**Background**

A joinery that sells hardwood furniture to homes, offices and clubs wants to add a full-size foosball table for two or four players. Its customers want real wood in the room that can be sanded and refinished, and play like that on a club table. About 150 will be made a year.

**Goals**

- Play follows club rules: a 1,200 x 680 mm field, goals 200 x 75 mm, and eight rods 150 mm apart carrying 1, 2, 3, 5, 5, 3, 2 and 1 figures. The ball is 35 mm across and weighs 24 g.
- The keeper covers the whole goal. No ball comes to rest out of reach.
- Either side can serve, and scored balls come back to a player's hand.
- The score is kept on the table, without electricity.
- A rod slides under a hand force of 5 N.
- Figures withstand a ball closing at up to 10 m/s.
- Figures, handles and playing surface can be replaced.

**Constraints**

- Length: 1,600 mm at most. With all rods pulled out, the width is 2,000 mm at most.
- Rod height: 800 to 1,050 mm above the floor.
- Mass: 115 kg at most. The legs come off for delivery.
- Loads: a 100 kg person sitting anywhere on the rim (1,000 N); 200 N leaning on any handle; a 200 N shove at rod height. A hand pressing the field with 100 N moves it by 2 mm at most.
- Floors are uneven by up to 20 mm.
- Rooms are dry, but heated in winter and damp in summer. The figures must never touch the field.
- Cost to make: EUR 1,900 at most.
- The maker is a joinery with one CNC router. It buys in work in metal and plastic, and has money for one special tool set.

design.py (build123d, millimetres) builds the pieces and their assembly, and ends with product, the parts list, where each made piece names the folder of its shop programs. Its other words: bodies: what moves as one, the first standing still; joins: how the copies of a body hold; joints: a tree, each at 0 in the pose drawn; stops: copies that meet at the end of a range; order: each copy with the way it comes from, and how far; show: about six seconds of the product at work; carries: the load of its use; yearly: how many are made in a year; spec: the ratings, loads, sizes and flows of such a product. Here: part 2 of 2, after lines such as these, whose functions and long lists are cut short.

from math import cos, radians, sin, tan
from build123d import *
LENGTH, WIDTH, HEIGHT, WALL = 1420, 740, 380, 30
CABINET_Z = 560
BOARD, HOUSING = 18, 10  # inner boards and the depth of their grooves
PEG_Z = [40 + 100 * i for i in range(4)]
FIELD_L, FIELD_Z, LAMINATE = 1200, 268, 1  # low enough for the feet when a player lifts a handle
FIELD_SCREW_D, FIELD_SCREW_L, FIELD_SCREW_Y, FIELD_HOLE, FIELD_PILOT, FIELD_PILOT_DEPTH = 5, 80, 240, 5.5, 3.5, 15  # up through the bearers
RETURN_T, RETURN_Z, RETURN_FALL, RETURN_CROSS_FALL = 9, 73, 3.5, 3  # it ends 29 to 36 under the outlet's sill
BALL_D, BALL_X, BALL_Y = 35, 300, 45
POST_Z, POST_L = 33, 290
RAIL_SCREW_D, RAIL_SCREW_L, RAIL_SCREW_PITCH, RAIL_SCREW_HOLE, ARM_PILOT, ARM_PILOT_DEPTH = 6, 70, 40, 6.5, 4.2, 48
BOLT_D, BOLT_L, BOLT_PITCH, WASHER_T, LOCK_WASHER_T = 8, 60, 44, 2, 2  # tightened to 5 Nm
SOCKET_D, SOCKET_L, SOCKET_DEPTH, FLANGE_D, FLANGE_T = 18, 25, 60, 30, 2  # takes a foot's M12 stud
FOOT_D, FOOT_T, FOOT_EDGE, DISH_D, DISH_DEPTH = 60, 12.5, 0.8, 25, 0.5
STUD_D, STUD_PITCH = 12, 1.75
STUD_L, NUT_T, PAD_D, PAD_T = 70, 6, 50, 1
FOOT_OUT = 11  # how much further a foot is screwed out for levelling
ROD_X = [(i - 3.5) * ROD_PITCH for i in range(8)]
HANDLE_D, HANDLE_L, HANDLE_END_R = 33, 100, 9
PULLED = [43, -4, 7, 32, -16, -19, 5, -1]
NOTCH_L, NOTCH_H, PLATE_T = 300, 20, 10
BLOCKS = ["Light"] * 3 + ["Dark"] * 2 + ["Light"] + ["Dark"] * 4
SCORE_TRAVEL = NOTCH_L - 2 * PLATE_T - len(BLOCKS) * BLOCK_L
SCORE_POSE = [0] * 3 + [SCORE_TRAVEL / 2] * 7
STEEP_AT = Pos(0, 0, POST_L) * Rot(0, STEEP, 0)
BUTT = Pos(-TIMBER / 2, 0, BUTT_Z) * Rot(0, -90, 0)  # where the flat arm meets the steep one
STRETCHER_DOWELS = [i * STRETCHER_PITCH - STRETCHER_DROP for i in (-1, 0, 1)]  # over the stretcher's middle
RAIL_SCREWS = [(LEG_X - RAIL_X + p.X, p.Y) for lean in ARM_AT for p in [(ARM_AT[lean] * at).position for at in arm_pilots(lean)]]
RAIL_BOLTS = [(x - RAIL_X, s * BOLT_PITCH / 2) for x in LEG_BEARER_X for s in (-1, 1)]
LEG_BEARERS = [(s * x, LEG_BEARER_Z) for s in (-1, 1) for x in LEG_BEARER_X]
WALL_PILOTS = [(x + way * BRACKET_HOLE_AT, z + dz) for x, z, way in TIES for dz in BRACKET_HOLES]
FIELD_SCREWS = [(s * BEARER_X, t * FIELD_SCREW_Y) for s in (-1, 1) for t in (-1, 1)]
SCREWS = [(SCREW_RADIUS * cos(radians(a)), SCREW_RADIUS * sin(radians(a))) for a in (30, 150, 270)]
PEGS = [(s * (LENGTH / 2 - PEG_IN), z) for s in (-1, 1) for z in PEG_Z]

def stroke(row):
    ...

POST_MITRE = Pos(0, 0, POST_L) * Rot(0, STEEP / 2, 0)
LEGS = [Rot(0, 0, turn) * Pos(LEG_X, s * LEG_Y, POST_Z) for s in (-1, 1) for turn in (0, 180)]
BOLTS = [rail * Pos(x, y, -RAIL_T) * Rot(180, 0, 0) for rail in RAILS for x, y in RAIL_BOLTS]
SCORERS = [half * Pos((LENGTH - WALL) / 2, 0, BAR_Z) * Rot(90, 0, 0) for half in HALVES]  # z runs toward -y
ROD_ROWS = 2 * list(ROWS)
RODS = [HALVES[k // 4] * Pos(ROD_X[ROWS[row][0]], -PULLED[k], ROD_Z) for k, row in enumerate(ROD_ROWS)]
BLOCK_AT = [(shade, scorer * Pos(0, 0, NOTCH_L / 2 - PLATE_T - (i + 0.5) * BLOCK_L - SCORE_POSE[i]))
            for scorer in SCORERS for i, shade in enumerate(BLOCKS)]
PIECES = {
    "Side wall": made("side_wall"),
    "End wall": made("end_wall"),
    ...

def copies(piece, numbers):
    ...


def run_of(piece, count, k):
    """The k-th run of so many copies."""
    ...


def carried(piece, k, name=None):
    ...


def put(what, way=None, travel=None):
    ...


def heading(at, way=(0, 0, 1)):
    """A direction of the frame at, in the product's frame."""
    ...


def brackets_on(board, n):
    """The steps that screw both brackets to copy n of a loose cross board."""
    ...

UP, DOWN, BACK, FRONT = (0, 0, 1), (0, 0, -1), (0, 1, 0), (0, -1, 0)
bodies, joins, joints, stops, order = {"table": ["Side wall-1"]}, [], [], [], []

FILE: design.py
# Cabinet: built up on one side wall and closed with the other; the field is laid in and screwed from below
TIED_BOARDS = ["Cross bearer", "Pocket wall", "Goal wall"]
CROSS_BOARDS = [f"{board}-{n}" for board in TIED_BOARDS for n in (1, 2)] + run_of("Leg bearer", len(LEG_BEARERS), 0)

SLOPES = [f"{piece}-{n}" for piece in ("Corner ramp", "Left corner ramp", "Side strip") for n in (1, 2)]
joins += [[board, side, "glue"] for board in CROSS_BOARDS + copies("End wall", (1, 2)) for side in copies("Side wall", (1, 2))]
joins += [[facing, "Playfield-1", "glue"] for facing in ["Face laminate-1", "Backing laminate-1", *SLOPES]]  # contact adhesive
joins += [[f"Baffle-{n}", f"{wall}-{n}", "glue"] for n in (1, 2) for wall in ("Pocket wall", "End wall")]
joins += [[f"End cover-{n}", f"{wall}-{n}", "glue"] for n in (1, 2) for wall in ("End wall", "Goal wall", "Deflector")]
joins += [[f"Deflector-{n}", f"End wall-{n}", "glue"] for n in (1, 2)]
for k, ends in enumerate(((2, 1), (1, 2))):
    for i, name in enumerate(run_of("Corner dowel", len(PEGS), k)):
        joins += [[name, f"Side wall-{k + 1}", "glue"], [name, f"End wall-{ends[i // len(PEG_Z)]}", "glue"]]
for n, out in ((1, (1, 0, 0)), (2, (-1, 0, 0))):
    order += [{"group": f"end {n}", "steps": [*brackets_on("Pocket wall", n), put(f"Baffle-{n}", out, 20), put(f"End wall-{n}", out, 20)]},
              {"group": f"bearer {n}", "steps": brackets_on("Cross bearer", n)}, {"group": f"goal {n}", "steps": brackets_on("Goal wall", n)}]
order += [
    {"group": "field", "steps": [put("Playfield-1"), put("Backing laminate-1", DOWN, 10), put("Face laminate-1", UP, 10),
                                 *[put(slope, UP, 20) for slope in SLOPES]]},
    put("Side wall-1"),
    put(run_of("Corner dowel", len(PEGS), 0), BACK, 50),
    *[put(f"@{group} {n}", BACK, WIDTH) for group in ("bearer", "end", "goal") for n in (1, 2)],
    put(run_of("Leg bearer", len(LEG_BEARERS), 0), BACK, WIDTH),
    *[put(f"Return floor-{k + 1}", heading(Rot(RETURN_FALL * s, 0, 0), BACK), WIDTH) for k, s in enumerate((1, -1))],
    put(run_of("Corner dowel", len(PEGS), 1), BACK, 50),
    put("Side wall-2", BACK, 60),
    *[put(run_of("Wall screw", len(WALL_PILOTS), k), inside, 35) for k, inside in enumerate((BACK, FRONT))],
    put(run_of("T-nut", len(BOLTS), 0), UP, 25),
    put("@field", UP, 140),
    put(run_of("Field screw", len(FIELD_SCREWS), 0), DOWN, FIELD_SCREW_L + 10),
    put(copies("Deflector", (1, 2)), UP, 130),
    put(copies("End cover", (1, 2)), UP, 30),
]

# Legs: four forks, each glued in a jig with its top rail, joined in pairs and bolted up under the leg bearers
POSTS = ["Right post-1", "Right post-2", "Left post-1", "Left post-2"]
TURN_MM = STUD_PITCH / 360
NUT_RUN = POST_Z - FLANGE_T - NUT_T - FOOT_T - PAD_T + DISH_DEPTH
nut_turn, out_turn = int(NUT_RUN / TURN_MM), int(FOOT_OUT / TURN_MM)
for k, (leg, post_name) in enumerate(zip(LEGS, POSTS)):
    n, dowels = k + 1, run_of("Fork dowel", 4, k)
    steep, flat, rail = f"Steep arm-{n}", f"Flat arm-{n}", f"Top rail-{n}"
    joins += [[rail, arm, "glue"] for arm in (steep, flat)]
    joins += [[name, f"Leg bearer-{i // 2 + (3, 1)[k % 2]}", "press"] for i, name in enumerate(run_of("T-nut", len(RAIL_BOLTS), k))]
    joins += [[steep, post_name, "glue"], [flat, steep, "glue"], [f"Foot socket-{n}", post_name, "press"],
              [f"Stud-{n}", f"Foot-{n}", "glue"], [f"Pad-{n}", f"Foot-{n}", "glue"]]  # thread locker; the pad's own adhesive
    joins += [[name, to, "glue"] for name, other in zip(dowels, [post_name] * 2 + [flat] * 2) for to in (steep, other)]
    mitre, butt = heading(leg * POST_MITRE), heading(leg * STEEP_AT * BUTT)
    order += [
        {"group": f"foot {n}", "steps": [put(f"Foot-{n}"), put(f"Stud-{n}", UP, 20), put(f"Lock nut-{n}", UP, 60), put(f"Pad-{n}", DOWN, 10)]},
        {"group": f"leg {n}", "steps": [
            put(post_name), put(dowels[:2], mitre, 70), put(steep, mitre, 70), put(dowels[2:], butt, 70), put(flat, butt, 70),
            put(rail, UP, 20), put(run_of("Rail screw", len(RAIL_SCREWS), k), UP, RAIL_SCREW_L + 10),
            put(f"Foot socket-{n}", DOWN, 40), put(f"@foot {n}", DOWN, 60)]},
    ]
    bodies |= {f"foot {n}": [f"Foot-{n}", f"Stud-{n}", f"Pad-{n}"], f"nut {n}": [f"Lock nut-{n}"]}
    screw_axis = {"type": "screw", "at": list(leg.position), "axis": UP, "pitch": STUD_PITCH}
    # The range is the levelling range. Screwed out, a foot raises the table, and after 40 mm it leaves its socket
    joints += [
        {"name": f"level {n}", "on": "table", "moves": f"foot {n}", **screw_axis, "range": [-out_turn, nut_turn],
         "after": {f"lock {n}": -nut_turn}, "holds_by": [f"Lock nut-{n}", f"Foot socket-{n}"]},
        {"name": f"lock {n}", "on": f"foot {n}", "moves": f"nut {n}", **screw_axis, "range": [-nut_turn, 0]},
    ]

for n, (near, far) in enumerate(((1, 3), (4, 2)), 1):
    steps = [put(f"Stretcher-{n}")]
    for leg, way in ((near, FRONT), (far, BACK)):
        dowels = run_of("Stretcher dowel", len(STRETCHER_DOWELS), leg - 1)
        joins += [[name, to, "glue"] for name in dowels for to in (f"Stretcher-{n}", POSTS[leg - 1])]
        steps += [put(dowels, way, 60), put(f"@leg {leg}", way, 50)]
    order += [{"group": f"frame {n}", "steps": steps}, put(f"@frame {n}", DOWN, 70)]
order += [put(run_of(piece, len(BOLTS), 0), DOWN, travel) for piece, travel in (("Washer", 20), ("Lock washer", 20), ("Leg bolt", BOLT_L + 10))]

for k, outside in enumerate((FRONT, BACK)):
    joins += [[name, f"Side wall-{k + 1}", "press"] for name in run_of("Bush", len(ROD_X), k)]
    order += [put(run_of("Bush", len(ROD_X), k), outside, 50), put(run_of("Rosette", len(ROD_X), k), outside, 20),
              put(run_of("Rosette screw", len(ROD_X) * len(SCREWS), k), outside, 30)]

# Rods: the figures and bumpers stand in place before their rod; a fitter threads them on one by one as he feeds it
# through, and then screws them on
for k, row in enumerate(ROD_ROWS):
    team = ("Black", "White")[k // 4]
    name, tube = f"{team} {row}".lower(), f"{row} rod-{k // 4 + 1}"
    screwed = carried(f"{team} figure", k) + carried("Stop collar", k)
    grip, end, bumpers, pin, screws = (carried(piece, k) for piece in ("Handle", "Cap", "Bumper", "Spring pin", "Cross screw"))
    nuts = carried("Cross screw", k, "Cross nut")
    bodies[name] = [tube, *screwed, *grip, *end, *bumpers, *pin, *screws, *nuts]
    joins += [[tight, tube, "press"] for tight in bumpers + end + pin] + [[*pin, *grip, "press"]]
    player, front, back = (heading(RODS[k], way) for way in (FRONT, (1, 0, 0), (-1, 0, 0)))
    travel = [-stroke(row) / 2 - PULLED[k], stroke(row) / 2 - PULLED[k]]
    joints.append({"name": name, "type": "turn-slide", "on": "table", "moves": name, "at": list(RODS[k].position), "axis": player,
                   "range": travel, "holds_by": "hand"})
    stops += [{"joint": f"{name}.slide", "at": travel[1], "between": [bumpers[0], f"Side wall-{k // 4 + 1}"]},
              {"joint": f"{name}.slide", "at": travel[0], "between": [bumpers[1], f"Side wall-{2 - k // 4}"]}]
    order += [put(screwed, UP, 120), put(bumpers, UP, 60), put(tube, player, LENGTH), put(screws, front, 40), put(nuts, back, 15),
              put(grip, player, HANDLE_L), put(pin, UP, 40), put(end, heading(RODS[k], BACK), 30)]

# Scorers: each block slides its whole travel once its neighbours are out of the way
SHADES = [shade for shade, _ in BLOCK_AT]
BLOCK_NAMES = [f"{shade} block-{SHADES[:i + 1].count(shade)}" for i, shade in enumerate(SHADES)]
for k, scorer in enumerate(SCORERS):
    n, along = k + 1, heading(scorer, DOWN)
    row = BLOCK_NAMES[k * len(BLOCKS):n * len(BLOCKS)]
    chain = [f"Dark plate-{n}", *row, f"Light plate-{n}"]
    joins += [[name, to, "glue"] for name in (chain[0], chain[-1]) for to in (f"End wall-{n}", f"Score bar-{n}")]
    for i, block_name in enumerate(row):
        name, travel = f"score {n}{'abcdefghij'[i]}", [-SCORE_POSE[i], SCORE_TRAVEL - SCORE_POSE[i]]
        aside = {f"score {n}{'abcdefghij'[j]}": (j > i) * SCORE_TRAVEL - pose for j, pose in enumerate(SCORE_POSE) if j != i}
        bodies[name] = [block_name]
        joints.append({"name": name, "type": "slide", "on": "table", "moves": name, "at": list(BLOCK_AT[k * len(BLOCKS) + i][1].position),
                       "axis": along, "range": travel, "after": {other: to for other, to in aside.items() if to}})
        stops += [{"joint": name, "at": at, "between": [block_name, other]} for at, other in zip(travel, (chain[i], chain[i + 2]))]
    order += [{"group": f"scorer {n}", "steps": [put(f"Score bar-{n}"), put(chain[0], heading(scorer), 20),
                                                 *[put(name, along, NOTCH_L) for name in chain[1:]]]},
              put(f"@scorer {n}", UP, 40)]

bodies["ball"], SHOT = ["Ball-1"], FIELD_L / 2 + BOARD - BALL_X
joints.append({"name": "shot", "type": "slide", "on": "table", "moves": "ball", "at": [BALL_X, BALL_Y, CABINET_Z + FIELD_Z + BALL_D / 2],
               "axis": [1, 0, 0], "range": [-50, SHOT], "loose": True})
order.append(put("Ball-1", UP, 150))

product = {
    "name": "Oak foosball table",
    "yearly": 150,
    "pieces": PIECES,
    "bodies": bodies,
    "joins": joins,
    "joints": joints,
    "stops": stops,
    "order": order,
    "carries": [{"on": ["Side wall-1", "Side wall-2"], "newtons": 1000}],
    "show": [
        {"move": {"black midfield.slide": -55, "white midfield.slide": 45, "black defence.slide": 130, "white attack.slide": -90,
                  "black keeper.slide": -110, "white defence.slide": 150, "white keeper.slide": 90}, "seconds": 1.2},
        {"move": {"black midfield.slide": 45, "black midfield.turn": 360, "white midfield.slide": -50, "white attack.turn": 60,
                  "black defence.slide": -120, "black attack.slide": -BALL_Y - PULLED[3], "white defence.slide": 0,
                  "white keeper.slide": -50}, "seconds": 1.4},
        {"move": {"black attack.turn": -60, "white attack.turn": 0, "shot": -45}, "seconds": 0.8},
        {"move": {"black attack.turn": 0}, "seconds": 0.15, "steady": True},
        {"move": {"black attack.turn": 80, "shot": SHOT}, "seconds": 0.45, "steady": True},
        {"move": {"black attack.turn": 0, "score 1d": -SCORE_TRAVEL / 2}, "seconds": 1},
        {"move": {"black attack.slide": 60, "white attack.slide": 60, "black keeper.slide": 0, "black defence.slide": 0}, "seconds": 1},
    ],
    "spec": {"size": [LENGTH, None, CABINET_Z + HEIGHT],
             "loads": [{"on": "Handle-2", "newtons": 200, "way": DOWN}, {"on": "End cover-1", "newtons": 1000, "way": DOWN}]},
}
